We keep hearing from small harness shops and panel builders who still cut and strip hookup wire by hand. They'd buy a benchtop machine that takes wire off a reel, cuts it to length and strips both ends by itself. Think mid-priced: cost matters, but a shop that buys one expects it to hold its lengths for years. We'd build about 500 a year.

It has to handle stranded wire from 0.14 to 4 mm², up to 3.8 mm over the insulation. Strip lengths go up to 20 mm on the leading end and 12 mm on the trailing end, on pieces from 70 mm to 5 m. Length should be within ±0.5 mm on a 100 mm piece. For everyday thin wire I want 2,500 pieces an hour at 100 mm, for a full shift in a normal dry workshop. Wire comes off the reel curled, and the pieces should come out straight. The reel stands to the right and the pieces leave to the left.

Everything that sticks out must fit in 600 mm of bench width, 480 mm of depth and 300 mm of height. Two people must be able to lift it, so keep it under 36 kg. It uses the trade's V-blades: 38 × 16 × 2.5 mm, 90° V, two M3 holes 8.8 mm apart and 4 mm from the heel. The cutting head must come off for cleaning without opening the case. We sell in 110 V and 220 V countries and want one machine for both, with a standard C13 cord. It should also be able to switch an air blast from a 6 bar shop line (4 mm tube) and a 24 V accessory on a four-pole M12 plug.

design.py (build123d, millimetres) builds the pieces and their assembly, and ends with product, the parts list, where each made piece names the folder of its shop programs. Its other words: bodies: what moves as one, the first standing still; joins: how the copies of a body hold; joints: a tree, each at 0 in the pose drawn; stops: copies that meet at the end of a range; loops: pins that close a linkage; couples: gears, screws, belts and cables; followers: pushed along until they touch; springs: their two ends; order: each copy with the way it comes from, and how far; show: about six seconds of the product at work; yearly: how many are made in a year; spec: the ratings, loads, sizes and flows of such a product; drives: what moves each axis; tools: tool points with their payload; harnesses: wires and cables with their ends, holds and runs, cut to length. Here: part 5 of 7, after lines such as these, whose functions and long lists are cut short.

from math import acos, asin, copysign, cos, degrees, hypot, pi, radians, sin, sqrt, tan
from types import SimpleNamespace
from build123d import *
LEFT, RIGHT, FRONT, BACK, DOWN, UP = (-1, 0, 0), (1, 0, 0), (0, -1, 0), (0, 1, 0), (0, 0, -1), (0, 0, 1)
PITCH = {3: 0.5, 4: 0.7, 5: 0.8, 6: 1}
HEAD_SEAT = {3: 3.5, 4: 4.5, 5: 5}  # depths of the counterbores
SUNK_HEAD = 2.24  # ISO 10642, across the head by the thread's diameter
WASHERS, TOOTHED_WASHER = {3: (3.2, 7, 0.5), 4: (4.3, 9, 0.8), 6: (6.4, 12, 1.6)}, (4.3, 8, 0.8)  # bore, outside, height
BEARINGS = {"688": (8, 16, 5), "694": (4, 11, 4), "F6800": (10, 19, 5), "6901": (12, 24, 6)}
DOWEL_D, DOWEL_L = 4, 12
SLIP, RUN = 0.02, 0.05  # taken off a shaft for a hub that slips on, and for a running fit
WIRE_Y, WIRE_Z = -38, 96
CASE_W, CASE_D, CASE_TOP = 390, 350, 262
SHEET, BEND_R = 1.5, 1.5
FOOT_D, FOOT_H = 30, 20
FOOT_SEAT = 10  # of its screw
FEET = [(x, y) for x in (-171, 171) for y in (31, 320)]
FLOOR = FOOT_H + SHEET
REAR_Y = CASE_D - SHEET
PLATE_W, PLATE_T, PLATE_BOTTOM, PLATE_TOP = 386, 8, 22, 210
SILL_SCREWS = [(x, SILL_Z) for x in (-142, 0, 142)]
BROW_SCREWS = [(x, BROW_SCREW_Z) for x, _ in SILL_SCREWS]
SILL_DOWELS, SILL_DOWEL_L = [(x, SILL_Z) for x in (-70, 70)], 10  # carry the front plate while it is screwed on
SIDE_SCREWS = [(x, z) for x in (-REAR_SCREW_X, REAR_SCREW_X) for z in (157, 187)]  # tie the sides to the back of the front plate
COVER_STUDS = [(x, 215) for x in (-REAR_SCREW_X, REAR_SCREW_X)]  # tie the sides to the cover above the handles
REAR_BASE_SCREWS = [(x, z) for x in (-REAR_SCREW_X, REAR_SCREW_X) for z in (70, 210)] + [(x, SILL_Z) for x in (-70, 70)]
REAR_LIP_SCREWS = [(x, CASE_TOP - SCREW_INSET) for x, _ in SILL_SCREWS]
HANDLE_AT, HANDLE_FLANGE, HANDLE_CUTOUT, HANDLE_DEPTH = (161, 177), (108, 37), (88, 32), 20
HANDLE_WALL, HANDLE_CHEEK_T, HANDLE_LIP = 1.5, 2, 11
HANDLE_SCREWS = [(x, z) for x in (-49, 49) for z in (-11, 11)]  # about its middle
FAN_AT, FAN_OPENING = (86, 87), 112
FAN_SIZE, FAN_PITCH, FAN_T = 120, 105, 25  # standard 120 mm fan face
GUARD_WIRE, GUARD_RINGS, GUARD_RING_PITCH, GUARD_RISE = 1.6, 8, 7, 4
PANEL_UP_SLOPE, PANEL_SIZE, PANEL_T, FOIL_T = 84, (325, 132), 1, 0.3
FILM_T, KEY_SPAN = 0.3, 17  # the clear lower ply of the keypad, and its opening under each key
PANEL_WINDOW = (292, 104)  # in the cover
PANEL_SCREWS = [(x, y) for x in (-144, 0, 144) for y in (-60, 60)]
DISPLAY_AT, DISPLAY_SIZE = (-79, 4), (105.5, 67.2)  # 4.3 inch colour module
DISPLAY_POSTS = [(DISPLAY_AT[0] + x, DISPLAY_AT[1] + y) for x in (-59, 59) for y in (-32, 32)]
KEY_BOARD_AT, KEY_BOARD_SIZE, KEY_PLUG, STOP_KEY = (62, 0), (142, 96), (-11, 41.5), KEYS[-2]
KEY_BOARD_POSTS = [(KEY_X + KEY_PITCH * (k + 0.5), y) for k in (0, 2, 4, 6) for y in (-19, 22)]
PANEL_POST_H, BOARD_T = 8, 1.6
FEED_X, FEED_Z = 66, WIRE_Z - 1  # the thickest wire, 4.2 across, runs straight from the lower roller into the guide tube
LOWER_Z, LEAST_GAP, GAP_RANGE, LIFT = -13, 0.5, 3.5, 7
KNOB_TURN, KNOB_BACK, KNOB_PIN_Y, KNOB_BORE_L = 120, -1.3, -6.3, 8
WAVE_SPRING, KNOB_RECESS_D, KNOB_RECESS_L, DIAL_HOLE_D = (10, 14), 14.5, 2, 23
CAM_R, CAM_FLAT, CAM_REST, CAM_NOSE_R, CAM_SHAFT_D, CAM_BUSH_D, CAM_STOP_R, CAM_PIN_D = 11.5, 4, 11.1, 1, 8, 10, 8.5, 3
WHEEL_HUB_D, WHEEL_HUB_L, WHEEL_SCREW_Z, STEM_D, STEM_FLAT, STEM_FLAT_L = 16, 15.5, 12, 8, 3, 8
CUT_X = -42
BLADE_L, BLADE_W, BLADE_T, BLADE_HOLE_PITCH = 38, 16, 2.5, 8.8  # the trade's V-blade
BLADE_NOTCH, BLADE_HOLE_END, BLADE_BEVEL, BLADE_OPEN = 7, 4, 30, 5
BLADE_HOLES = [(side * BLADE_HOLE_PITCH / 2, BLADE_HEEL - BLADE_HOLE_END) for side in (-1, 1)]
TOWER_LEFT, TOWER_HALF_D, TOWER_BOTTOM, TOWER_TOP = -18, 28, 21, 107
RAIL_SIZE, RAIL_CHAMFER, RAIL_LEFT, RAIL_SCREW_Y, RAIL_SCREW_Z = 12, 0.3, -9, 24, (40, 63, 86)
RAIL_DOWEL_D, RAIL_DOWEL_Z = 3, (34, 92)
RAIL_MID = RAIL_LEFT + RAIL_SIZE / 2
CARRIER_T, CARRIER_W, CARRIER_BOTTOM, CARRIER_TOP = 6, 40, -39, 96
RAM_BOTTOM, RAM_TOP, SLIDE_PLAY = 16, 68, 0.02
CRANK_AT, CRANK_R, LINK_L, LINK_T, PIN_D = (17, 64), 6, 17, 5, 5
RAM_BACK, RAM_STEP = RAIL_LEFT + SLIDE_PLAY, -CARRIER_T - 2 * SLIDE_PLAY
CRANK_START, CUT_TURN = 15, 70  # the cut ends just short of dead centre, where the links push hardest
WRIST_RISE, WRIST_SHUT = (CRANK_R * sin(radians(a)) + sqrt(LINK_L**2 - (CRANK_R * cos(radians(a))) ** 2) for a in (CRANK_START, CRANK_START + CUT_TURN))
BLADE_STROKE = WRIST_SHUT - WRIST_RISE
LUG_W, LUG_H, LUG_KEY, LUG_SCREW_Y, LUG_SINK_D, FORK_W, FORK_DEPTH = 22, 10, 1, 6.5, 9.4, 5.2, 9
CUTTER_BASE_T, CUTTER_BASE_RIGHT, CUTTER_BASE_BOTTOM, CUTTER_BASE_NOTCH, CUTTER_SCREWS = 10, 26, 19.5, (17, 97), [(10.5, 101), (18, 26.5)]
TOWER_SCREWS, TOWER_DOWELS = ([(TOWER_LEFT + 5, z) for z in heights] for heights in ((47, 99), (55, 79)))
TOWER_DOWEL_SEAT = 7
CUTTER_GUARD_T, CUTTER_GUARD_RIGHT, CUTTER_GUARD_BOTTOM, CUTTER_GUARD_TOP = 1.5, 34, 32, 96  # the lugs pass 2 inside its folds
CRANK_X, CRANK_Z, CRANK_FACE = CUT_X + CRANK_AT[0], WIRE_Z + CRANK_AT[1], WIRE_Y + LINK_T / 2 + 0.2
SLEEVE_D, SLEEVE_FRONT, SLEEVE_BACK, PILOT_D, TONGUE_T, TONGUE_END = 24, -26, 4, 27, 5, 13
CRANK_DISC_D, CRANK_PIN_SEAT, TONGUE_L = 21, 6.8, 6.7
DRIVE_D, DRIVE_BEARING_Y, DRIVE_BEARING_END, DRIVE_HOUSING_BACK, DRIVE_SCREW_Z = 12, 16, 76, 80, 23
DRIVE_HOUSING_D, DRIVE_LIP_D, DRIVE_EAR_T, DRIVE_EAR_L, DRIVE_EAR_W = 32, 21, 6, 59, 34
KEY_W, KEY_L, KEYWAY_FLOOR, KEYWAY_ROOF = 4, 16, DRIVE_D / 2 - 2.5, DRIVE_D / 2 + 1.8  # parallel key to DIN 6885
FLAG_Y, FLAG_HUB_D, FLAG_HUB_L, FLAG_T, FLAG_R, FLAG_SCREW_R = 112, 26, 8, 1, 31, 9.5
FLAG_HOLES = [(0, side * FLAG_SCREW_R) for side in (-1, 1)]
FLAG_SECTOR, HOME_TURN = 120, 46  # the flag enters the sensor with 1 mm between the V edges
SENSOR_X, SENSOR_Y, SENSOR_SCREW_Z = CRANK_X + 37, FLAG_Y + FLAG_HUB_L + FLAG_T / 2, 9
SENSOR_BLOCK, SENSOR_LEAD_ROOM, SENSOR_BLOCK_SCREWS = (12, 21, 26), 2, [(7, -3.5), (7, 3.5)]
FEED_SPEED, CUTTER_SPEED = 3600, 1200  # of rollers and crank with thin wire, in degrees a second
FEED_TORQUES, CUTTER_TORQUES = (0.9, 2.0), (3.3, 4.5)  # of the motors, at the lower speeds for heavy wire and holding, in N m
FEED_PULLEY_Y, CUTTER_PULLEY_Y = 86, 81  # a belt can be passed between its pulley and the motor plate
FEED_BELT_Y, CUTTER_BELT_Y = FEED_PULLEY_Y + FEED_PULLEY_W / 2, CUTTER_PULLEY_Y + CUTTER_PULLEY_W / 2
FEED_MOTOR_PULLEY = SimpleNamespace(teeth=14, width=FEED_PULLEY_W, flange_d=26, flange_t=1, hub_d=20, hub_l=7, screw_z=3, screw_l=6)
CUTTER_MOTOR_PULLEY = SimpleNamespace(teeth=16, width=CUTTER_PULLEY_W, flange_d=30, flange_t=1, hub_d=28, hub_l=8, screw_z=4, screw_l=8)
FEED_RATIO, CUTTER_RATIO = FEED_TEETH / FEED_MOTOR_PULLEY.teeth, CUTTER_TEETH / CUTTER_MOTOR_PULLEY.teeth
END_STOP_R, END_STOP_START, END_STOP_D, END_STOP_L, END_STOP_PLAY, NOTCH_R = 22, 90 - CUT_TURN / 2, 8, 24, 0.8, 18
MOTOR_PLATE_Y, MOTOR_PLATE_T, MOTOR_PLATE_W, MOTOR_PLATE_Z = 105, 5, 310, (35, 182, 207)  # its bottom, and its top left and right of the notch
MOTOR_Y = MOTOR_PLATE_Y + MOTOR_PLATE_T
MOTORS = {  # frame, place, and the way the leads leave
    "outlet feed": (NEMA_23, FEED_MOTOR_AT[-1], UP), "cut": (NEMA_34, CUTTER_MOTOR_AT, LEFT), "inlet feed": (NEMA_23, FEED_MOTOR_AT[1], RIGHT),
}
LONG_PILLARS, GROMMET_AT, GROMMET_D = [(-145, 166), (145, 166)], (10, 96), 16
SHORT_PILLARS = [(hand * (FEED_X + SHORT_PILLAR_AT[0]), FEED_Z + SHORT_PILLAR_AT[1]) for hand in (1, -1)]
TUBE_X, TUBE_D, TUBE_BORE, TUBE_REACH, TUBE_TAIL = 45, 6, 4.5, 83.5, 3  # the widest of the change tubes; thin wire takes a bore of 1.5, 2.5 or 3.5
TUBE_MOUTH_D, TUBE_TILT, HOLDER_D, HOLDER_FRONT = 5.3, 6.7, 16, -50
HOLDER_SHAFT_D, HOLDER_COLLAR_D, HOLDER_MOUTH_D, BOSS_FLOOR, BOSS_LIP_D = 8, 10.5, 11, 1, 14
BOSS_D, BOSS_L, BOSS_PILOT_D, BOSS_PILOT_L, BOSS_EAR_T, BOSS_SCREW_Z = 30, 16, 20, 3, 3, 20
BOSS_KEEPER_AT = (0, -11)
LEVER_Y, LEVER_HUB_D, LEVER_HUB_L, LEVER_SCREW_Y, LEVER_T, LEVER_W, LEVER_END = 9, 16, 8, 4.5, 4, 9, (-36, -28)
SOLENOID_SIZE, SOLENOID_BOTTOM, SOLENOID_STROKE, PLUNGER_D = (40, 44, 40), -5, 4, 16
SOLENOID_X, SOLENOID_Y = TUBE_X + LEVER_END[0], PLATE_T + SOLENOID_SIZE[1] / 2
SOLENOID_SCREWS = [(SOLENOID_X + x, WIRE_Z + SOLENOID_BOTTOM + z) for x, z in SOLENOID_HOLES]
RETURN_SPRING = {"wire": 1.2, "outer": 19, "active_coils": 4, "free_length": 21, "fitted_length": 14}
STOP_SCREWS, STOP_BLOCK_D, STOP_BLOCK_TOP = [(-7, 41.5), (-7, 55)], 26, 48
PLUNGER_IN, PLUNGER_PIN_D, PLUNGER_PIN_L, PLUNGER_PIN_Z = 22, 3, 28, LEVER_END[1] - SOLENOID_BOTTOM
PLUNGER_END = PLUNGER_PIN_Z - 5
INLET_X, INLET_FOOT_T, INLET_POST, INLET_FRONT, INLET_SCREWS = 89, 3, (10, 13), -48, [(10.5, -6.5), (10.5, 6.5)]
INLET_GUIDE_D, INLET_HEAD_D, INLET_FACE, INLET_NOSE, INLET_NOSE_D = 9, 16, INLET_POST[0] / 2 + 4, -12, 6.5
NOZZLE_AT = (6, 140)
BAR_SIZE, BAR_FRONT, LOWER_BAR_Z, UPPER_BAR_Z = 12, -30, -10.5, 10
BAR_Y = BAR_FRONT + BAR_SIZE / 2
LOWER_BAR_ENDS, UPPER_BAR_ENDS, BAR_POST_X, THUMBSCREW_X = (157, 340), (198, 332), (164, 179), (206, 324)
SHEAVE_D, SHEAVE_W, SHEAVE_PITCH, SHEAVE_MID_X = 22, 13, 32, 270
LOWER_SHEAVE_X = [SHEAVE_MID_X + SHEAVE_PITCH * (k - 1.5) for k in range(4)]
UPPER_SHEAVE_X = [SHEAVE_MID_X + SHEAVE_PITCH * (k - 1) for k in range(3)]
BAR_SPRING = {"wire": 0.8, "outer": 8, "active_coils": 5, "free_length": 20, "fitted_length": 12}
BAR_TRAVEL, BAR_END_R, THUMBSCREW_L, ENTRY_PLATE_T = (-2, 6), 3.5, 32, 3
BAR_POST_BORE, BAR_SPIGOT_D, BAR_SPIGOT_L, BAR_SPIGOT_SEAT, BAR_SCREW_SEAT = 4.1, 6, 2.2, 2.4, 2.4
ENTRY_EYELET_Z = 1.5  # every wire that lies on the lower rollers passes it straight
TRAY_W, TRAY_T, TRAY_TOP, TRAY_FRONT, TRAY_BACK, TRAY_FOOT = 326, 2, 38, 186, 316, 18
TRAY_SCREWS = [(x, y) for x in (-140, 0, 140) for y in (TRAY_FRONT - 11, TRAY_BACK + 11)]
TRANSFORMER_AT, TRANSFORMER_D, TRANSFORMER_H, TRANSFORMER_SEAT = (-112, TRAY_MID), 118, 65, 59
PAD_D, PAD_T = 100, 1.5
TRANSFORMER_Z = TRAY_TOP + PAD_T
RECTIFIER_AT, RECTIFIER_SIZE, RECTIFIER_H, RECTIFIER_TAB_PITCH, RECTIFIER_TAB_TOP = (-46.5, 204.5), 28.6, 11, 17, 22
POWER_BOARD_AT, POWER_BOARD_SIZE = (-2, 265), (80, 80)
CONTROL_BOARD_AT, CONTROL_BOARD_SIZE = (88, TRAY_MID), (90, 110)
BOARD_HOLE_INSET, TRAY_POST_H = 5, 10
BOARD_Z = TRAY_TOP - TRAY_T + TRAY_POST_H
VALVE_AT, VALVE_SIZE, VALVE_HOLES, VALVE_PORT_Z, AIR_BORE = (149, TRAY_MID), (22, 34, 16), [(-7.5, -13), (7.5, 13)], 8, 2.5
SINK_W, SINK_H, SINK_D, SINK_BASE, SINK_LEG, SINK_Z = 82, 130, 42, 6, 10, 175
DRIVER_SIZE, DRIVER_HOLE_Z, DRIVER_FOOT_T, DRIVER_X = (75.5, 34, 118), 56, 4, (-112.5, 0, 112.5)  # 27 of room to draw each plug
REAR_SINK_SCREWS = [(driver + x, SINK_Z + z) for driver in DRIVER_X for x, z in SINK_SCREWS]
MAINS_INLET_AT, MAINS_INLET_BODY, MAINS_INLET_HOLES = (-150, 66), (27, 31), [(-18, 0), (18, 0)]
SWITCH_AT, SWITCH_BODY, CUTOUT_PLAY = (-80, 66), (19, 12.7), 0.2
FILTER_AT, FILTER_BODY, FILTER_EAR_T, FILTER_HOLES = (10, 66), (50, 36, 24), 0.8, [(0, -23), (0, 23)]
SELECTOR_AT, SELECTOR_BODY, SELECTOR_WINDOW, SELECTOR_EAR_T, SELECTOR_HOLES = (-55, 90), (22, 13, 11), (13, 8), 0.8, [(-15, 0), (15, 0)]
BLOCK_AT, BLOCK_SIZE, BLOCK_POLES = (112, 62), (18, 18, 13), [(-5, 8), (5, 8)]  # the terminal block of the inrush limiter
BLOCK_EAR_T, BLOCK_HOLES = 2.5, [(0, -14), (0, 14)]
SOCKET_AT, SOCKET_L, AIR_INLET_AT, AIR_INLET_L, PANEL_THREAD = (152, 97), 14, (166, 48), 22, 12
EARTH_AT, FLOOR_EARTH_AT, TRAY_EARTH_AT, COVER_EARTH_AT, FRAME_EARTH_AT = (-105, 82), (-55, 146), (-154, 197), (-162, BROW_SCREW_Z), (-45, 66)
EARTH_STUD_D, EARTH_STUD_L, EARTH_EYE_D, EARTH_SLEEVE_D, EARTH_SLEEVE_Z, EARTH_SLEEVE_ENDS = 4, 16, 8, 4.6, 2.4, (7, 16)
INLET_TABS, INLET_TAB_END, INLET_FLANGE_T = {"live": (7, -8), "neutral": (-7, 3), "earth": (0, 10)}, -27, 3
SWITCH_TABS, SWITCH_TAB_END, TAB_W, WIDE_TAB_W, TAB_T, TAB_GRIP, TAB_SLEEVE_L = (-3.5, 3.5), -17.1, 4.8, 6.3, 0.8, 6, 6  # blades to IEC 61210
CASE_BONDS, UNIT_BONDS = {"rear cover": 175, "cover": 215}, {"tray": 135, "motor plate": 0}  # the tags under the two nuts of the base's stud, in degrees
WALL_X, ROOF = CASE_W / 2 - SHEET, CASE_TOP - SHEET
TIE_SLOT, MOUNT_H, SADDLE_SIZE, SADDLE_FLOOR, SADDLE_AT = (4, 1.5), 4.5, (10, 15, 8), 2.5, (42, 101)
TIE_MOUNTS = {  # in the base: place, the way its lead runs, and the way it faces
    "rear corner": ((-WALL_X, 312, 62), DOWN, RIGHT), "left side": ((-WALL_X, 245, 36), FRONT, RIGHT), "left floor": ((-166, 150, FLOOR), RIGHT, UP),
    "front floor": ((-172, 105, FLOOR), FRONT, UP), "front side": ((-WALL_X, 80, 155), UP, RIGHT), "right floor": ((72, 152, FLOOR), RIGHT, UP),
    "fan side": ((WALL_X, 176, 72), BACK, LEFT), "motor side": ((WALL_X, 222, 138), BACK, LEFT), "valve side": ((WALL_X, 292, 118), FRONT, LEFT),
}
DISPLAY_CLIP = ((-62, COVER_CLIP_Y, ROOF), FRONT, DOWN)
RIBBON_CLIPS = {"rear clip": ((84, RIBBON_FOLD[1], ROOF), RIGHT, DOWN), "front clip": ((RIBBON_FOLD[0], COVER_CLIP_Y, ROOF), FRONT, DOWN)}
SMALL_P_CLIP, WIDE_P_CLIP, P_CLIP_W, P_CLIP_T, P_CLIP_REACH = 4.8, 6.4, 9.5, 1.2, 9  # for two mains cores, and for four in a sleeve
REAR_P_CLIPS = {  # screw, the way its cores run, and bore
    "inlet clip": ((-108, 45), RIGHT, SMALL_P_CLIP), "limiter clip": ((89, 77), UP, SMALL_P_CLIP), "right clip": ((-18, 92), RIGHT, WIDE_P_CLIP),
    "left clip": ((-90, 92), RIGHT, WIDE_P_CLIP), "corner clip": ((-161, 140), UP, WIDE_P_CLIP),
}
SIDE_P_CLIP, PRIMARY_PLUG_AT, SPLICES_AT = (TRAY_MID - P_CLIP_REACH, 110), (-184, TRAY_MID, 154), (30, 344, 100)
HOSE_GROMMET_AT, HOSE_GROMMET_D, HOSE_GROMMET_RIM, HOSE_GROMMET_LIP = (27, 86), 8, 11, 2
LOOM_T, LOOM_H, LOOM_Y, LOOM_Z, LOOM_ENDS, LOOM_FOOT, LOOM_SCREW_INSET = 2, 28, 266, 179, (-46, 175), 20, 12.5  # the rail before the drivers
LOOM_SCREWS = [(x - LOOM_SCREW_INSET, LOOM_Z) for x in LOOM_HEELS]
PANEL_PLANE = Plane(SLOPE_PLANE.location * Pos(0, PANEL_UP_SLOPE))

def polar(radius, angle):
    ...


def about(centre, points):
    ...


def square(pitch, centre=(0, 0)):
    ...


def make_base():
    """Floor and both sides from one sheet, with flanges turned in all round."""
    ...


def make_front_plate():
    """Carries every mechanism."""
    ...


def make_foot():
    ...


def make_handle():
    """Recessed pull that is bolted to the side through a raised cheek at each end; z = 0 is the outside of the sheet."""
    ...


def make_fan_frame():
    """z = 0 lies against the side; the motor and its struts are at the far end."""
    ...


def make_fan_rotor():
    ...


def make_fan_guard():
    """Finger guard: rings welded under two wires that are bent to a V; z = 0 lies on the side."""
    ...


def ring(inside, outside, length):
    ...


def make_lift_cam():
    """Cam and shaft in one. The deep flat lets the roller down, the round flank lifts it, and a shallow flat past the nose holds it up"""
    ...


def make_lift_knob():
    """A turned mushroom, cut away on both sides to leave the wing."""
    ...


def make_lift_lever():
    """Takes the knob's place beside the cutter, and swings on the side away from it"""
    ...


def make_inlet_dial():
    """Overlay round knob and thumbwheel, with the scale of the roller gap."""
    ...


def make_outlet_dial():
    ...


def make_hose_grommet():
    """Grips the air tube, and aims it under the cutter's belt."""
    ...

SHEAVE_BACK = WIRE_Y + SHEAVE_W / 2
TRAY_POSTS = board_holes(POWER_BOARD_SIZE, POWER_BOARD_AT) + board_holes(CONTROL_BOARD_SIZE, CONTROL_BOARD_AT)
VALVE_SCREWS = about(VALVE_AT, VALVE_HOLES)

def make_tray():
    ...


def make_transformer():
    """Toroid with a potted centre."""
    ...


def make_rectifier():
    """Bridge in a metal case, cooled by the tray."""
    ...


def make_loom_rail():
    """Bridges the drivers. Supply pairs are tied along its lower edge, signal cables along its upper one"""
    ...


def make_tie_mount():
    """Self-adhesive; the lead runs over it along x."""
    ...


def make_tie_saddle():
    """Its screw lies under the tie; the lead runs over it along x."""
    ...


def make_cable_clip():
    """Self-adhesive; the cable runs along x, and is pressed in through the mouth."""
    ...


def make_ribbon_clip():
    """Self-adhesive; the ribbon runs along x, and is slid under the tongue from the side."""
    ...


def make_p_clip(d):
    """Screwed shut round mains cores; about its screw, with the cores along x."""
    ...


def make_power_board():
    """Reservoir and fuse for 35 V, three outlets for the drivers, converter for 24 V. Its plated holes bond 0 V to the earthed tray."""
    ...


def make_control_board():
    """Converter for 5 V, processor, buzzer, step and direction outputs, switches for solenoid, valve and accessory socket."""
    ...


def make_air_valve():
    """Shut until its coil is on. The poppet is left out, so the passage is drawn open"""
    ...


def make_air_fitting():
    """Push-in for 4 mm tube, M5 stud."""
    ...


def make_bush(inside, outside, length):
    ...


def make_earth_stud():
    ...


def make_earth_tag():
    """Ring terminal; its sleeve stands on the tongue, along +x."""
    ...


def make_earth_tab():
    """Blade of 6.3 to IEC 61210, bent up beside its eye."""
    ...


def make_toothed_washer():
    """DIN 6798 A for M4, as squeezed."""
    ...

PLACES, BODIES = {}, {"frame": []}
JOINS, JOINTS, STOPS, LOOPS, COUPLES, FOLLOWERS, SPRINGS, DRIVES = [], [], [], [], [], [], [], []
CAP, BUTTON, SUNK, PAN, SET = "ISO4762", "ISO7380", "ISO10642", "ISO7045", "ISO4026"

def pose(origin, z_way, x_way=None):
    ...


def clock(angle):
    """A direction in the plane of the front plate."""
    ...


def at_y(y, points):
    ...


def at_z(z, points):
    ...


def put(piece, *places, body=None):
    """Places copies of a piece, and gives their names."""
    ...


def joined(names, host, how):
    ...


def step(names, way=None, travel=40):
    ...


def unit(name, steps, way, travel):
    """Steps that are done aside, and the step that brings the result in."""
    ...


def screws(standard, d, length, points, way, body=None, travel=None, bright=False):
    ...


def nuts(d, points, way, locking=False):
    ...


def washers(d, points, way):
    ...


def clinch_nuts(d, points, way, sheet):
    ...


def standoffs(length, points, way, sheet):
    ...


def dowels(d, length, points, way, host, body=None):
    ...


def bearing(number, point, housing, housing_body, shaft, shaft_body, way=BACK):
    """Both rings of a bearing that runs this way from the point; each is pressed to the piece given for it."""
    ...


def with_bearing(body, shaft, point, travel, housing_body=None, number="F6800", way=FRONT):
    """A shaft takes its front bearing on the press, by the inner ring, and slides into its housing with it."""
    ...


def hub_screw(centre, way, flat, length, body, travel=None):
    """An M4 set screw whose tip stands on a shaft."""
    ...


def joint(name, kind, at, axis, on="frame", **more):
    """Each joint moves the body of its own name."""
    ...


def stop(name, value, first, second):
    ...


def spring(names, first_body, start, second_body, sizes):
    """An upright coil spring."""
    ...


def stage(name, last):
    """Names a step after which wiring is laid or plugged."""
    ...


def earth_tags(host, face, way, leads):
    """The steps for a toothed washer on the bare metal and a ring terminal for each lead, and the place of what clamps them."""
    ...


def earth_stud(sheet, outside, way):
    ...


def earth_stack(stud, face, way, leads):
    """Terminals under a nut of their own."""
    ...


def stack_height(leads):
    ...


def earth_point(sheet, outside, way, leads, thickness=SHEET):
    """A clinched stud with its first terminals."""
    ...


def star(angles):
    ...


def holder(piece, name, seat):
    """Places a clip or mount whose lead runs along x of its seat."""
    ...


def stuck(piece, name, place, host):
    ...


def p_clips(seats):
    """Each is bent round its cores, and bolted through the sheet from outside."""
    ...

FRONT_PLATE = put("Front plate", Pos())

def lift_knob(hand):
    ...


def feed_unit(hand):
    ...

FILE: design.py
def cutter_drive():
    def at(y):
        return CRANK_X, y, CRANK_Z

    key_way, width = clock(CRANK_START), BEARINGS["6901"][2]
    housing = put("Drive housing", pose(at(0), BACK, UP))
    shaft = put("Drive shaft", pose(at(0), BACK, key_way), body="cut")
    pulley = put("Cutter pulley", pose(at(CUTTER_PULLEY_Y), BACK, key_way), body="cut")
    end_stop = dowels(END_STOP_D, END_STOP_L, [Vector(at(MOTOR_Y)) + Vector(clock(END_STOP_START)) * END_STOP_R], FRONT, pulley, "cut")
    steps = [step(housing), *with_bearing("cut", shaft, at(DRIVE_BEARING_Y), 110, number="6901", way=BACK),
             step(put("Housing spacer", pose(at(DRIVE_BEARING_Y + width), BACK)), BACK, 110),
             step(bearing("6901", at(DRIVE_BEARING_END - width), None, None, None, "cut"), BACK, 60),
             step(joined(put("Bore circlip", pose(at(DRIVE_BEARING_END + RUN), BACK)), housing, "snap"), BACK, 50)]
    return [*unit("cutter drive", steps, BACK, 30),
            screws(CAP, 5, 12, [(CRANK_X, PLATE_T + DRIVE_EAR_T, CRANK_Z + side * DRIVE_SCREW_Z) for side in (-1, 1)], BACK),
            step(put("Drive spacer", pose(at(DRIVE_BEARING_END), BACK), body="cut"), BACK, 50),
            step(put("Key", pose(Vector(at(CUTTER_BELT_Y)) + Vector(key_way) * KEYWAY_FLOOR, key_way, BACK), body="cut"), key_way, 10),
            *unit("cutter pulley", [step(pulley), step(end_stop, BACK)], BACK, 50),
            hub_screw(at(CUTTER_BELT_Y), key_way, KEYWAY_FLOOR + KEY_W, 10, "cut", 46)]


def cutter():
    def at(x, y, z):
        return CUT_X + x, WIRE_Y + y, WIRE_Z + z

    home, axis = Pos(at(0, 0, 0)), (CRANK_X, 0, CRANK_Z)
    base = put("Cutter base", home)
    sleeve = joined(put("Crank sleeve", pose(axis, BACK)), base, "press")
    crank = put("Crankshaft", pose(axis, BACK, clock(CRANK_START)), body="cut")
    throw_x, throw_z = polar(CRANK_R, CRANK_START)
    throws, sunk = [(CRANK_X + side * throw_x, CRANK_Z + side * throw_z) for side in (1, -1)], (LUG_SINK_D - 4 * SUNK_HEAD) / 2
    joint("cut", "hinge", axis, FRONT, range=[0, CUT_TURN])
    slides, lugs = {}, []
    for way, body, piece, back_x, screw_length in ((1, "lower blade", "Lower slide", -CARRIER_T, 12), (-1, "upper blade", "Upper slide", RAM_BACK, 16)):
        wrist, crank_pin = at(CRANK_AT[0], 0, CRANK_AT[1] + way * WRIST_RISE), at(CRANK_AT[0] + way * throw_x, 0, CRANK_AT[1] + way * throw_z)
        slides[way] = put(piece, home, body=body)
        lug = put("Slide lug", Pos(wrist) * Rot(180 * (way < 0), 0, 0), body=body)
        link = put("Link", pose(crank_pin, FRONT, Vector(wrist) - Vector(crank_pin)), body=f"{body} link")
        wrist_pin = dowels(PIN_D, 20, [(wrist[0], WIRE_Y - 10, wrist[2])], BACK, lug, body)
        lugs += [*unit(f"{body} lug", [step(lug), step(link, RIGHT), step(wrist_pin, FRONT)], RIGHT, 6),
                 screws(SUNK, 4, screw_length, [(CUT_X + back_x + sunk, WIRE_Y + side * LUG_SCREW_Y, wrist[2]) for side in (-1, 1)], LEFT, body)]
        joint(f"{body} link", "hinge", crank_pin, FRONT, on="cut")
        joint(body, "slide", at(RAIL_MID, 0, CRANK_AT[1]), (0, 0, way), range=[0, round(BLADE_STROKE, 2)])
        LOOPS.append({"between": [f"{body} link", body], "at": wrist, "axis": FRONT})
    upper = [step(slides[-1]), *lugs[3:], step(put("Wire loop", Pos(at(-BLADE_T - SLIDE_PLAY, 0, 0)), body="upper blade"), RIGHT, 8),
             step(put("Blade", pose(at(-SLIDE_PLAY, 0, BLADE_OPEN), LEFT, FRONT), body="upper blade"), RIGHT, 8),
             screws(BUTTON, 3, 8, [at(-SLIDE_PLAY, y, z) for y, z in BLADE_HOLES], RIGHT, "upper blade")]
    lower = [step(slides[1]), *lugs[:3], step(put("Blade", pose(at(0, 0, -BLADE_OPEN), RIGHT, FRONT), body="lower blade"), RIGHT, 8),
             screws(BUTTON, 3, 8, [at(BLADE_T, y, -z) for y, z in BLADE_HOLES], RIGHT, "lower blade")]
    wall = put("Cutter wall", home)
    rail_dowels = [at(RAIL_LEFT - DOWEL_L / 2, side * RAIL_SCREW_Y, z) for side in (-1, 1) for z in RAIL_DOWEL_Z]
    rack = [step(wall), step(dowels(DOWEL_D, DOWEL_L, [at(x, TOWER_HALF_D - TOWER_DOWEL_SEAT, z) for x, z in TOWER_DOWELS], BACK, wall), BACK, 15),
            *unit("upper slide", upper, RIGHT, 40), *unit("lower slide", lower, RIGHT, 50),
            step(put("Cutter rail", Pos(at(RAIL_MID, 0, 0))), BACK), step(put("Cutter rail", Pos(at(RAIL_MID, 0, 0)) * Rot(0, 0, 180)), FRONT),
            step(dowels(RAIL_DOWEL_D, DOWEL_L, rail_dowels, RIGHT, wall), LEFT, 18),
            screws(CAP, 3, 12, [at(TOWER_LEFT + HEAD_SEAT[3], side * RAIL_SCREW_Y, z) for side in (-1, 1) for z in RAIL_SCREW_Z], LEFT, travel=18)]
    steps = [step(base), step(sleeve, BACK), *with_bearing("cut", crank, (CRANK_X, SLEEVE_FRONT, CRANK_Z), 50),
             step(bearing("F6800", (CRANK_X, SLEEVE_BACK, CRANK_Z), None, None, None, "cut", FRONT), BACK),
             step(joined(put("Circlip", pose((CRANK_X, SLEEVE_BACK + RUN, CRANK_Z), BACK), body="cut"), crank, "snap"), BACK, 15),
             step(dowels(PIN_D, 12, at_y(CRANK_FACE + CRANK_PIN_SEAT, throws), FRONT, crank, "cut"), FRONT),
             *unit("knife rack", rack, FRONT, 60), screws(CAP, 4, 12, [(CUT_X + x, -HEAD_SEAT[4], WIRE_Z + z) for x, z in TOWER_SCREWS], BACK, travel=18)]
    return [*unit("cutter", steps, FRONT, 90),
            screws(CAP, 5, 12, [(CUT_X + x, HEAD_SEAT[5] - CUTTER_BASE_T, WIRE_Z + z) for x, z in CUTTER_SCREWS], FRONT, travel=17),
            step(put("Cutter guard", home), FRONT, 80),
            screws(BUTTON, 4, 8, [at(RAIL_MID, side * RAIL_SCREW_Y, TOWER_TOP + CUTTER_GUARD_T) for side in (-1, 1)], UP, bright=True)]


def tube_lift():
    def at(y, x=0, z=0):
        return TUBE_X + x, y, WIRE_Z + z

    body, foot = "tube", (SOLENOID_X, SOLENOID_Y, WIRE_Z + SOLENOID_BOTTOM)
    boss = put("Tube boss", Pos(at(0)))
    holder = put("Tube holder", pose(at(0), BACK, UP), body=body)
    width = BEARINGS["688"][2]
    pivot = [step(boss), step(bearing("688", at(BOSS_FLOOR - width), None, None, None, body), FRONT),
             step(put("Boss spacer", pose(at(width - BOSS_L), BACK)), FRONT), *with_bearing(body, holder, at(-BOSS_L), 50, number="688"),
             {**washers(3, [at(-BOSS_L, *BOSS_KEEPER_AT)], FRONT), "from": DOWN},  # it is slid in behind the holder's head
             screws(BUTTON, 3, 6, [at(-BOSS_L - WASHERS[3][2], *BOSS_KEEPER_AT)], FRONT, travel=45),
             step(put("Guide tube", pose(at(WIRE_Y), RIGHT), body=body), LEFT), screws(SET, 5, 8, [at(WIRE_Y - (TUBE_D - RUN) / 2 - 8)], FRONT, body)]
    coil, plunger = put("Solenoid", Pos(foot)), put("Plunger", Pos(foot), body="tube lift")
    pin_at = (SOLENOID_X, LEVER_Y, foot[2] + PLUNGER_PIN_Z)
    seat = (*foot[:2], foot[2] - RETURN_SPRING["fitted_length"])
    solenoid = [step(coil + plunger), step(spring(put("Return spring", Pos(seat)), "tube lift", seat, "frame", RETURN_SPRING), DOWN),
                step(joined(put("E clip", pose(seat, DOWN, FRONT), body="tube lift"), plunger, "snap"), BACK, 25),
                step(joined(put("Spring pin", pose(pin_at, BACK, RIGHT), body="tube lift"), plunger, "press"), FRONT)]
    buffer = put("Stop screw", Pos(*foot[:2], foot[2] + PLUNGER_END))
    joint(body, "hinge", at(-BOSS_L / 2), BACK, range=[0, TUBE_TILT])
    joint("tube lift", "slide", foot, UP, range=[0, SOLENOID_STROKE])
    stop("tube lift", 0, plunger, buffer)
    stop("tube lift", SOLENOID_STROKE, plunger, coil)
    LOOPS.append({"between": [body, "tube lift"], "at": (pin_at[0], LEVER_Y + LEVER_T / 2, pin_at[2]), "axis": BACK, "type": "slot", "along": RIGHT})
    DRIVES.append({"joint": "tube lift", "by": coil + plunger, "rated": 23, "peak": 50, "speed": 150, "brake": False})
    return [*unit("tube pivot", pivot, FRONT, 40), screws(CAP, 4, 10, [at(-BOSS_EAR_T, 0, side * BOSS_SCREW_Z) for side in (-1, 1)], FRONT),
            step(put("Tube spacer", pose(at(BOSS_FLOOR), BACK), body=body), BACK), step(put("Tube lever", Pos(at(LEVER_Y)), body=body), BACK),
            hub_screw(at(LEVER_Y + LEVER_SCREW_Y), UP, STEM_FLAT, 5, body),
            *unit("solenoid", solenoid, BACK, 40), screws(CAP, 3, 8, at_y(HEAD_SEAT[3], SOLENOID_SCREWS), FRONT, travel=14),
            *unit("tube stop", [step(put("Stop block", Pos(*foot[:2], STOP_BLOCK_TOP))), step(buffer, UP)], BACK, 40),
            screws(CAP, 3, 30, at_y(PLATE_T + STOP_BLOCK_D, STOP_SCREWS), BACK)]

def inlet_guide():
    axis = (INLET_X, WIRE_Y, WIRE_Z)
    guide = put("Inlet guide", pose(axis, RIGHT))
    eyelet = joined(put("Guide eyelet", pose((INLET_X + INLET_FACE, WIRE_Y, WIRE_Z), RIGHT)), guide, "glue")
    steps = [step(put("Inlet holder", Pos(INLET_X, 0, WIRE_Z))), step(guide, RIGHT), step(eyelet, RIGHT),
             hub_screw(axis, FRONT, (INLET_GUIDE_D - RUN) / 2, 6, None)]
    return [*unit("inlet guide", steps, RIGHT, 30), screws(CAP, 4, 10, [(INLET_X + x, -INLET_FOOT_T, WIRE_Z + z) for x, z in INLET_SCREWS], FRONT)]


def motors():
    carrier = put("Motor plate", Pos(0, MOTOR_PLATE_Y, 0))
    grommet = joined(put("Grommet", pose(at_y(MOTOR_PLATE_Y, [GROMMET_AT])[0], BACK)), carrier, "snap")
    hose_grommet = joined(put("Hose grommet", pose(at_y(MOTOR_PLATE_Y, [HOSE_GROMMET_AT])[0], BACK)), carrier, "snap")
    saddle = Plane(at_y(MOTOR_Y, [SADDLE_AT])[0], RIGHT, BACK)
    bond, bond_top = earth_tags(carrier, at_y(MOTOR_Y, [FRAME_EARTH_AT])[0], BACK, {"motor plate": DOWN})
    plate = [step(carrier), step(grommet + hose_grommet, BACK, 10), step(holder("Tie saddle", "motor plate", saddle), BACK, 20),
             screws(PAN, 3, 8, [saddle.offset(SADDLE_FLOOR).origin], BACK), *bond, screws(PAN, EARTH_STUD_D, 8, [bond_top], BACK)]
    feed = ("Feed", FEED_RATIO, FEED_TORQUES, FEED_SPEED, FEED_BELT_Y, FEED_MOTOR_PULLEY, BACK)
    cut = ("Cutter", CUTTER_RATIO, CUTTER_TORQUES, CUTTER_SPEED, CUTTER_BELT_Y, CUTTER_MOTOR_PULLEY, FRONT)
    belts = []
    for axis, driven, (far_x, far_z), (kind, ratio, (running, holding), speed, belt_y, sizes, hub_way) in (
            ("inlet feed", "Feed pulley-1", (FEED_X, FEED_Z + LOWER_Z), feed), ("outlet feed", "Feed pulley-2", (-FEED_X, FEED_Z + LOWER_Z), feed),
            ("cut", "Cutter pulley-1", (CRANK_X, CRANK_Z), cut)):
        body, (motor, (x, z), leads) = f"{axis} motor", MOTORS[axis]
        case = put(f"{kind} motor", pose((x, MOTOR_Y, z), FRONT, Vector(leads).cross(Vector(FRONT))))
        shaft = put(f"{kind} motor shaft", pose((x, MOTOR_Y, z), FRONT, RIGHT), body=body)
        seat = Plane((x, belt_y, z), RIGHT, hub_way).offset(-sizes.width / 2)
        pulley, hub = put(f"{kind} motor pulley", seat.location, body=body), seat.offset(sizes.width + sizes.screw_z).origin
        set_screws = [screws(SET, motor.screw, sizes.screw_l, [hub + way * (tip + sizes.screw_l)], way, body)
                      for way, tip in ((seat.x_dir, motor.flat), (-seat.y_dir, motor.shaft_d / 2))]
        plate += [*unit(body, [step(case + shaft), step(pulley, FRONT), *set_screws], BACK, 50),
                  step(put("Cutter nut plate" if axis == "cut" else "Nut plate", pose((x, MOTOR_PLATE_Y, z), FRONT, RIGHT)), FRONT)]
        corners, flange = square(motor.pitch, (x, z)), MOTOR_Y + motor.flange_t
        if axis == "cut":
            plate += [screws(CAP, motor.screw, 20, at_y(flange, corners), BACK)]
        else:
            plate += [step(put("Toothed washer", *[pose(p, BACK) for p in at_y(flange, corners)]), BACK),
                      screws(CAP, motor.screw, 16, at_y(flange + TOOTHED_WASHER[2], corners), BACK)]
        # the belts are endless: each is passed behind its driven pulley, and over the motor's with the motor slid in
        belt = put(f"{kind} belt", pose((x, belt_y, z), FRONT, (far_x - x, 0, far_z - z)))
        belts += [{"put": belt, "in_place": "threaded"}]
        joint(body, "hinge", (x, MOTOR_Y, z), FRONT)
        COUPLES.append({"follows": body, "drive": axis, "between": [pulley[0], driven], "belt": belt[0]})
        # a stepper's torque falls with speed: rated holds for heavy wire, speed for thin wire, peak at rest
        DRIVES.append({"joint": axis, "by": case + shaft, "rated": round(running * ratio, 1), "peak": round(holding * ratio, 1),
                       "speed": speed, "brake": False})
    flag_way, flag_face = clock(-HOME_TURN - FLAG_SECTOR / 2), FLAG_Y + FLAG_HUB_L
    flag = pose((CRANK_X, flag_face, CRANK_Z), BACK, flag_way)
    sensor = [step(put("Sensor block", Pos(SENSOR_X, MOTOR_Y, CRANK_Z))), step(put("Home sensor", pose((SENSOR_X, SENSOR_Y, CRANK_Z), LEFT, DOWN)), LEFT),
              screws(PAN, 3, 8, [(SENSOR_X - BOARD_T, SENSOR_Y, CRANK_Z + side * SENSOR_SCREW_Z) for side in (-1, 1)], LEFT)]
    return [step(put("Long pillar", *[pose(p, BACK) for p in at_y(PLATE_T, LONG_PILLARS)]), BACK),
            screws(CAP, 5, 12, at_y(HEAD_SEAT[5], LONG_PILLARS), FRONT, travel=20), *unit("motor plate", plate, BACK, 60),
            screws(CAP, 5, 12, at_y(MOTOR_Y, LONG_PILLARS + SHORT_PILLARS), BACK), *belts,
            step(put("Flag hub", pose((CRANK_X, FLAG_Y, CRANK_Z), BACK, flag_way), body="cut"), BACK),
            hub_screw((CRANK_X, FLAG_Y + FLAG_HUB_L / 2, CRANK_Z), -Vector(flag_way), (DRIVE_D - SLIP) / 2, 6, "cut"),
            step(put("Home flag", flag, body="cut"), BACK), screws(BUTTON, 3, 8, [(flag * Pos(x, y, FLAG_T)).position for x, y in FLAG_HOLES], BACK, "cut"),
            *unit("home sensor", sensor, BACK, 40),
            stage("front unit aside", screws(CAP, 3, 25, [(SENSOR_X + x, MOTOR_Y + SENSOR_BLOCK[1], CRANK_Z + z) for x, z in SENSOR_BLOCK_SCREWS], BACK))]


def front_unit():
    pins = dowels(DOWEL_D, SILL_DOWEL_L, at_y(PLATE_T - SILL_DOWEL_L / 2, SILL_DOWELS), BACK, FRONT_PLATE)
    steps = [step(FRONT_PLATE), step(pins, BACK, 15), *lift_knob(1), *lift_knob(-1), *tube_lift(),
             step(put("Air nozzle", pose(at_y(0, [NOZZLE_AT])[0], FRONT)), FRONT, 8),
             step(put("Air fitting", pose(at_y(PLATE_T, [NOZZLE_AT])[0], BACK)), BACK, 8),
             step(joined(put("Blast pipe", Pos(at_y(0, [NOZZLE_AT])[0])), ["Air nozzle-1"], "glue"), FRONT),
             *feed_unit(1), *feed_unit(-1), *inlet_guide(), *cutter_drive(), *motors()]
    over_the_sill = {"put": ["@front unit"], "path": [(0, -6, 0), (0, 0, 13), (0, -240, 0)]}
    *bonds, nut = earth_stack(["Earth stud-1"], (*FLOOR_EARTH_AT, FLOOR + stack_height(CASE_BONDS)), UP, star(UNIT_BONDS))
    return [{"group": "front unit", "steps": steps}, over_the_sill, screws(CAP, 5, 8, at_y(HEAD_SEAT[5], SILL_SCREWS), FRONT, travel=15),
            washers(4, at_y(PLATE_T + SHEET, SIDE_SCREWS), BACK),
            screws(CAP, 4, 6, at_y(PLATE_T + SHEET + WASHERS[4][2], SIDE_SCREWS), BACK), *bonds, stage("front unit in", nut)]


def straightener():
    lower_z, upper_z, end = WIRE_Z + LOWER_BAR_Z, WIRE_Z + UPPER_BAR_Z, LOWER_BAR_ENDS[1]
    body, count = "straightener", 0
    lower, upper = put("Lower bar", Pos(LOWER_BAR_ENDS[0], BAR_Y, lower_z)), put("Upper bar", Pos(UPPER_BAR_ENDS[0], BAR_Y, upper_z), body=body)
    joint(body, "slide", (SHEAVE_MID_X, BAR_Y, upper_z), UP, range=list(BAR_TRAVEL))
    steps, top_row = [step(lower)], [step(upper)]
    for row, places, z, carrier in ((steps, LOWER_SHEAVE_X, lower_z, None), (top_row, UPPER_SHEAVE_X, upper_z, body)):
        row.append(step(put("Roller shim", *[pose((x, SHEAVE_BACK, z), BACK) for x in places], body=carrier), FRONT))
        for x in places:
            count += 1
            name, width = f"straightener roller {count}", BEARINGS["694"][2]
            roller = put("Straightener roller", pose((x, WIRE_Y, z), BACK), body=name)
            row += unit(name, [step(roller), step(bearing("694", (x, SHEAVE_BACK - width, z), roller, name, None, carrier), BACK),
                               step(put("Roller sleeve", pose((x, SHEAVE_BACK - width, z), FRONT), body=carrier), FRONT),
                               step(bearing("694", (x, SHEAVE_BACK - SHEAVE_W, z), roller, name, None, carrier), FRONT)], FRONT, 30)
            joint(name, "hinge", (x, WIRE_Y, z), BACK if carrier else FRONT, on=carrier or "frame")
        row.append(screws(CAP, 4, 25, [(x, SHEAVE_BACK - SHEAVE_W, z) for x in places], FRONT, carrier))
    plate = put("Entry plate", Pos(end, WIRE_Y, WIRE_Z))
    steps += [step(plate, RIGHT), screws(CAP, 4, 10, [(end + ENTRY_PLATE_T, BAR_Y, lower_z)], RIGHT),
              step(joined(put("Entry eyelet", pose((end + ENTRY_PLATE_T, WIRE_Y, WIRE_Z + ENTRY_EYELET_Z), RIGHT)), plate, "glue"), RIGHT)]
    thumbscrews, unscrewed = [], THUMBSCREW_L - UPPER_BAR_Z + LOWER_BAR_Z + PITCH[5]
    for x, name in zip(THUMBSCREW_X, ("left thumbscrew", "right thumbscrew")):
        seat = (x, BAR_Y, lower_z + BAR_SIZE / 2)
        steps.append(step(spring(put("Bar spring", Pos(seat)), "frame", seat, body, BAR_SPRING), UP))
        thumbscrews += put("Thumbscrew", Pos(x, BAR_Y, upper_z + BAR_SIZE / 2), body=name)
        joint(name, "screw", (x, BAR_Y, lower_z), UP, pitch=PITCH[5], range=[360 * mm / PITCH[5] for mm in (BAR_TRAVEL[0], unscrewed)], comes_out=True)
    FOLLOWERS.append({"joint": body, "between": upper + thumbscrews, "toward": 1})
    steps += [*unit("upper row", top_row, UP, 30), step(thumbscrews, UP)]
    return [step(put("Bar post", *[pose((x, 0, lower_z), FRONT) for x in BAR_POST_X]), FRONT), *unit("straightener", steps, FRONT, 40),
            screws(CAP, 4, 35, [(x, BAR_FRONT + BAR_SCREW_SEAT, lower_z) for x in BAR_POST_X], FRONT, travel=40)]


def handle(side):
    """Bolted through the side, since two people lift the machine by it."""
    way, wall, points = (side, 0, 0), CASE_W / 2, about(HANDLE_AT, HANDLE_SCREWS)
    return [step(put("Handle", pose((side * wall, *HANDLE_AT), way, (0, side, 0))), way),
            screws(PAN, 4, 10, [(side * (wall + HANDLE_CHEEK_T), *p) for p in points], way),
            # the nuts come in from above, past the flange under the cover
            {"put": nuts(4, [(side * (wall - SHEET), *p) for p in points], (-side, 0, 0), locking=True)["put"],
             "path": [(-side * 20, 0, 0), (0, 0, 110)]}]


def base_unit():
    base, wall = put("Base", Pos()), CASE_W / 2
    fan_place = pose((wall - SHEET, *FAN_AT), RIGHT, BACK)
    fan = put("Fan", fan_place) + put("Fan rotor", fan_place, body="fan")
    joint("fan", "hinge", (wall - FAN_T / 2, *FAN_AT), RIGHT)
    DRIVES.append({"joint": "fan", "by": fan, "rated": 0.008, "peak": 0.015, "speed": 14400, "brake": False})
    return [step(base), clinch_nuts(5, at_z(FLOOR, FEET), UP, base), clinch_nuts(5, at_y(PLATE_T + SHEET, SILL_SCREWS), BACK, base),
            clinch_nuts(4, at_y(REAR_Y - SHEET, REAR_BASE_SCREWS), FRONT, base), *earth_point(base, (*FLOOR_EARTH_AT, FOOT_H), UP, star(CASE_BONDS)),
            step(put("Foot", *[Pos(p) for p in at_z(FOOT_H, FEET)]), DOWN), screws(PAN, 5, 16, at_z(FOOT_H - FOOT_SEAT, FEET), DOWN, travel=30),
            *[stuck("Tie mount", name, place, base) for name, place in TIE_MOUNTS.items()],
            *handle(1), *handle(-1),
            step(fan, LEFT), step(put("Fan guard", pose((wall, *FAN_AT), RIGHT, BACK)), RIGHT),
            screws(PAN, 4, 35, [(wall - SHEET - FAN_T, *p) for p in square(FAN_PITCH, FAN_AT)], LEFT),
            stage("base", nuts(4, [(wall + GUARD_WIRE, *p) for p in square(FAN_PITCH, FAN_AT)], RIGHT, locking=True))]


def tray_unit():
    tray, under, well = put("Tray", Pos()), TRAY_TOP - TRAY_T, TRANSFORMER_Z + TRANSFORMER_SEAT
    ports = [((VALVE_AT[0], VALVE_AT[1] + side * VALVE_SIZE[1] / 2, TRAY_TOP + VALVE_PORT_Z), (0, side, 0)) for side in (-1, 1)]
    rectifier = put("Rectifier", Pos(*RECTIFIER_AT, TRAY_TOP))
    steps = [step(tray), clinch_nuts(4, at_z(FLOOR + TRAY_T, TRAY_SCREWS), UP, tray), clinch_nuts(6, at_z(under, [TRANSFORMER_AT]), DOWN, tray),
             clinch_nuts(3, at_z(under, VALVE_SCREWS), DOWN, tray), standoffs(TRAY_POST_H, at_z(under, TRAY_POSTS), UP, tray),
             clinch_nuts(5, at_z(under, [RECTIFIER_AT]), DOWN, tray), *earth_point(tray, (*TRAY_EARTH_AT, under), UP, {"tray": FRONT}, thickness=TRAY_T),
             step(rectifier, UP), screws(PAN, 5, 16, at_z(TRAY_TOP + RECTIFIER_H, [RECTIFIER_AT]), UP, travel=30),
              step(put("Transformer pad", Pos(*TRANSFORMER_AT, TRAY_TOP)), UP), step(put("Transformer", Pos(*TRANSFORMER_AT, TRANSFORMER_Z)), UP),
             washers(6, at_z(well, [TRANSFORMER_AT]), UP), screws(CAP, 6, 70, at_z(well + WASHERS[6][2], [TRANSFORMER_AT]), UP),
             *unit("air valve", [step(put("Air valve", Pos(*VALVE_AT, TRAY_TOP))),
                                 *[step(put("Air fitting", pose(p, way)), way, 8) for p, way in ports]], UP, 40),
             screws(CAP, 3, 20, at_z(TRAY_TOP + VALVE_SIZE[2], VALVE_SCREWS), UP),
             step(put("Power board", Pos(*POWER_BOARD_AT, BOARD_Z)) + put("Control board", Pos(*CONTROL_BOARD_AT, BOARD_Z)), UP),
             stage("tray aside", screws(BUTTON, 3, 6, at_z(BOARD_Z + BOARD_T, TRAY_POSTS), UP, bright=True))]  # a bent key reaches under the drivers
    return [*unit("tray", steps, UP, 260), stage("tray in", screws(PAN, 4, 8, at_z(FOOT_H, TRAY_SCREWS), DOWN)),
            *p_clips({"side clip": (Plane((-WALL_X, *SIDE_P_CLIP), DOWN, RIGHT), WIDE_P_CLIP)})]


def rear_unit():
    def outside(point):
        return pose((point[0], CASE_D, point[1]), BACK, LEFT)

    def inside(point):
        return pose((point[0], REAR_Y, point[1]), FRONT, RIGHT)

    def bolted(points, head_y, nut_y):
        return screws(PAN, 3, 8, at_y(head_y, points), BACK), nuts(3, at_y(nut_y, points), FRONT)

    cover, face = put("Rear cover", Pos(0, REAR_Y, 0)), REAR_Y - SINK_D
    inlet, switch = put("Mains inlet", outside(MAINS_INLET_AT)), put("Main switch", outside(SWITCH_AT))
    line_filter, selector = put("Mains filter", inside(FILTER_AT)), put("Voltage selector", inside(SELECTOR_AT))
    limiter = put("Inrush limiter", inside(BLOCK_AT))
    block = joined(put("Terminal block", inside(BLOCK_AT)), limiter, "clamp")
    drivers = [put("Cutter driver" if axis == "cut" else "Driver", Pos(x, face, SINK_Z))[0] for x, axis in zip(DRIVER_X, MOTORS)]
    rail, incoming = put("Loom rail", Pos(0, 0, LOOM_Z)), {"inlet": clock(200)}
    earth = earth_point(cover, at_y(CASE_D, [EARTH_AT])[0], FRONT, incoming)
    # the second nut goes on last, with the cover standing behind the case
    *bonds, nut = earth_stack(earth[0]["put"], at_y(REAR_Y - stack_height(incoming), [EARTH_AT])[0], FRONT, {"filter": RIGHT, "rear cover": clock(160)})
    steps = [step(cover), *earth,
             step(inlet, BACK), *bolted(about(MAINS_INLET_AT, MAINS_INLET_HOLES), CASE_D + INLET_FLANGE_T, REAR_Y), step(joined(switch, cover, "snap"), BACK),
             step(line_filter, FRONT), *bolted(about(FILTER_AT, FILTER_HOLES), CASE_D, REAR_Y - FILTER_EAR_T),
             step(selector, FRONT), *bolted(about(SELECTOR_AT, SELECTOR_HOLES), CASE_D, REAR_Y - SELECTOR_EAR_T),
             step(block, FRONT), *bolted(about(BLOCK_AT, BLOCK_HOLES), CASE_D, REAR_Y - BLOCK_EAR_T),
             stage("rear cover aside", step(limiter, RIGHT, 10)),
             *p_clips({name: (Plane((x, REAR_Y, z), run, FRONT), d) for name, ((x, z), run, d) in REAR_P_CLIPS.items()}),
             step(put("Accessory socket", outside(SOCKET_AT)) + put("Air inlet", outside(AIR_INLET_AT)), BACK),
             step(put("Panel nut", *[pose(p, FRONT) for p in at_y(REAR_Y, [SOCKET_AT, AIR_INLET_AT])]), FRONT),
             step(put("Heat sink", *[Pos(x, REAR_Y, SINK_Z) for x in DRIVER_X]), FRONT), screws(PAN, 4, 10, at_y(CASE_D, REAR_SINK_SCREWS), BACK),
             step(drivers, FRONT), screws(PAN, 4, 10, [(x, face - DRIVER_FOOT_T, SINK_Z + side * DRIVER_HOLE_Z) for x in DRIVER_X for side in (-1, 1)], FRONT),
             *unit("loom rail", [step(rail), clinch_nuts(4, at_y(REAR_Y - LOOM_T, LOOM_SCREWS), FRONT, rail)], UP, 100),
             screws(PAN, 4, 8, at_y(CASE_D, LOOM_SCREWS), BACK), *bonds, stage("rear cover bonded", nut)]
    return [*unit("rear cover", steps, BACK, 100), stage("rear cover in", screws(PAN, 4, 8, at_y(CASE_D, REAR_BASE_SCREWS), BACK))]


def on_panel(z, points):
    return [tuple(PANEL_PLANE.from_local_coords((x, y, z))) for x, y in points]


def cover_unit():
    cover = put("Cover", Pos())
    under, flange = CASE_TOP - SHEET, CASE_TOP - 2 * SHEET
    lip = Plane(at_y(PLATE_T + SHEET, [COVER_EARTH_AT])[0], LEFT, BACK)
    tab = lip.offset(TOOTHED_WASHER[2])
    steps = [step(cover), step(joined(put("Cover stud", *[Pos(p) for p in at_z(under, COVER_STUDS)]), cover, "weld"), DOWN),
             clinch_nuts(5, at_y(PLATE_T + SHEET, BROW_SCREWS), BACK, cover), clinch_nuts(4, at_y(REAR_Y - SHEET, REAR_LIP_SCREWS), FRONT, cover),
             clinch_nuts(3, on_panel(-SHEET, PANEL_SCREWS), -PANEL_PLANE.z_dir, cover),
             earth_stud(cover, lip.offset(-SHEET).origin, BACK), step(put("Toothed washer", lip.location), BACK, 20),
             step(put("Earth tab", tab.location), BACK, 20), nuts(EARTH_STUD_D, [tab.offset(TAB_T).origin], BACK),
             stuck("Cable clip", "display", DISPLAY_CLIP, cover), *[stuck("Ribbon clip", name, place, cover) for name, place in RIBBON_CLIPS.items()]]
    steps = [*unit("cover", steps, UP, 80), screws(CAP, 5, 8, at_y(HEAD_SEAT[5], BROW_SCREWS), FRONT, travel=15),
             screws(PAN, 4, 8, at_y(CASE_D, REAR_LIP_SCREWS), BACK)]
    for x, y in COVER_STUDS:  # their nuts are reached through the window of the panel
        path = [(0, 0, -25), (-x / 2, PANEL_UP_SLOPE + PANEL_WINDOW[1] / 3 - y, 0), (0, 0, 60)]
        steps.append({"put": put("Flange nut", pose((x, y, flange), DOWN)), "path": path})
    return [*steps[:-1], stage("cover on", steps[-1])]


def panel_unit():
    home, out, under = PANEL_PLANE.location, PANEL_PLANE.z_dir, PANEL_T - PANEL_POST_H
    plate, film, posts = put("Panel plate", home), put("Window film", home * Pos(0, 0, PANEL_T)), DISPLAY_POSTS + KEY_BOARD_POSTS
    steps = [step(plate), standoffs(PANEL_POST_H, on_panel(PANEL_T, posts), -out, plate),
             step(joined(film, plate, "glue"), out), step(joined(put("Keypad foil", home * Pos(0, 0, PANEL_T + FILM_T)), film, "glue"), out),
             step(put("Display", home * Pos(*DISPLAY_AT, under)) + put("Key board", home * Pos(*KEY_BOARD_AT, under - BOARD_T)), -out),
             screws(PAN, 3, 6, on_panel(under - BOARD_T, posts), -out)]
    return [*unit("operating panel", steps, out, 50), screws(BUTTON, 3, 6, on_panel(PANEL_T, PANEL_SCREWS), out, bright=True)]


# tray, front unit and rear cover are wired aside; what joins them is laid and plugged from above, before the cover goes on
ORDER = [*base_unit(), *tray_unit(), *front_unit(), *cutter(), *rear_unit(), *cover_unit(), *panel_unit(), *straightener()]


def copies(piece, shape):
    return [place * shape for place in PLACES[piece]]


if __name__ == "__main__":
    assembly = Compound(children=[
        *copies("Front plate", make_front_plate()),  # Front plate
        *copies("Base", make_base()),  # Base
        *copies("Fan", make_fan_frame()),  # Fan
        *copies("Fan rotor", make_fan_rotor()),  # Fan rotor
        *copies("Earth stud", make_earth_stud()),  # Earth stud
        *copies("Earth tag", make_earth_tag()),  # Earth tag
        *copies("Toothed washer", make_toothed_washer()),  # Toothed washer
        *copies("Foot", make_foot()),  # Foot
        *copies("Handle", make_handle()),  # Handle
        *copies("Fan guard", make_fan_guard()),  # Fan guard
        *copies("Tray", make_tray()),  # Tray
        *copies("Transformer pad", ring(WASHERS[6][0], PAD_D, PAD_T)),  # Transformer pad
        *copies("Transformer", make_transformer()),  # Transformer
        *copies("Rectifier", make_rectifier()),  # Rectifier
        *copies("Loom rail", make_loom_rail()),  # Loom rail
        *copies("Tie mount", make_tie_mount()),  # Tie mount
        *copies("Tie saddle", make_tie_saddle()),  # Tie saddle
        *copies("Cable clip", make_cable_clip()),  # Cable clip
        *copies("Ribbon clip", make_ribbon_clip()),  # Ribbon clip
        *copies("P clip", make_p_clip(WIDE_P_CLIP)),  # P clip
        *copies("Small P clip", make_p_clip(SMALL_P_CLIP)),  # Small P clip
        *copies("Hose grommet", make_hose_grommet()),  # Hose grommet
        *copies("Earth tab", make_earth_tab()),  # Earth tab
        *copies("Air valve", make_air_valve()),  # Air valve
        *copies("Air fitting", make_air_fitting()),  # Air fitting
        *copies("Power board", make_power_board()),  # Power board
        *copies("Control board", make_control_board()),  # Control board
        *copies("Inlet dial", make_inlet_dial()),  # Inlet dial
        *copies("Cam bush", make_bush(CAM_SHAFT_D, CAM_BUSH_D, PLATE_T)),  # Cam bush
        *copies("Lift cam", make_lift_cam()),  # Lift cam

        *copies("Wave spring", ring(*WAVE_SPRING, KNOB_RECESS_L - KNOB_BACK)),  # Wave spring
        *copies("Lift knob", make_lift_knob()),  # Lift knob
        *copies("Lift lever", make_lift_lever()),  # Lift lever
        *copies("Outlet dial", make_outlet_dial()),  # Outlet dial
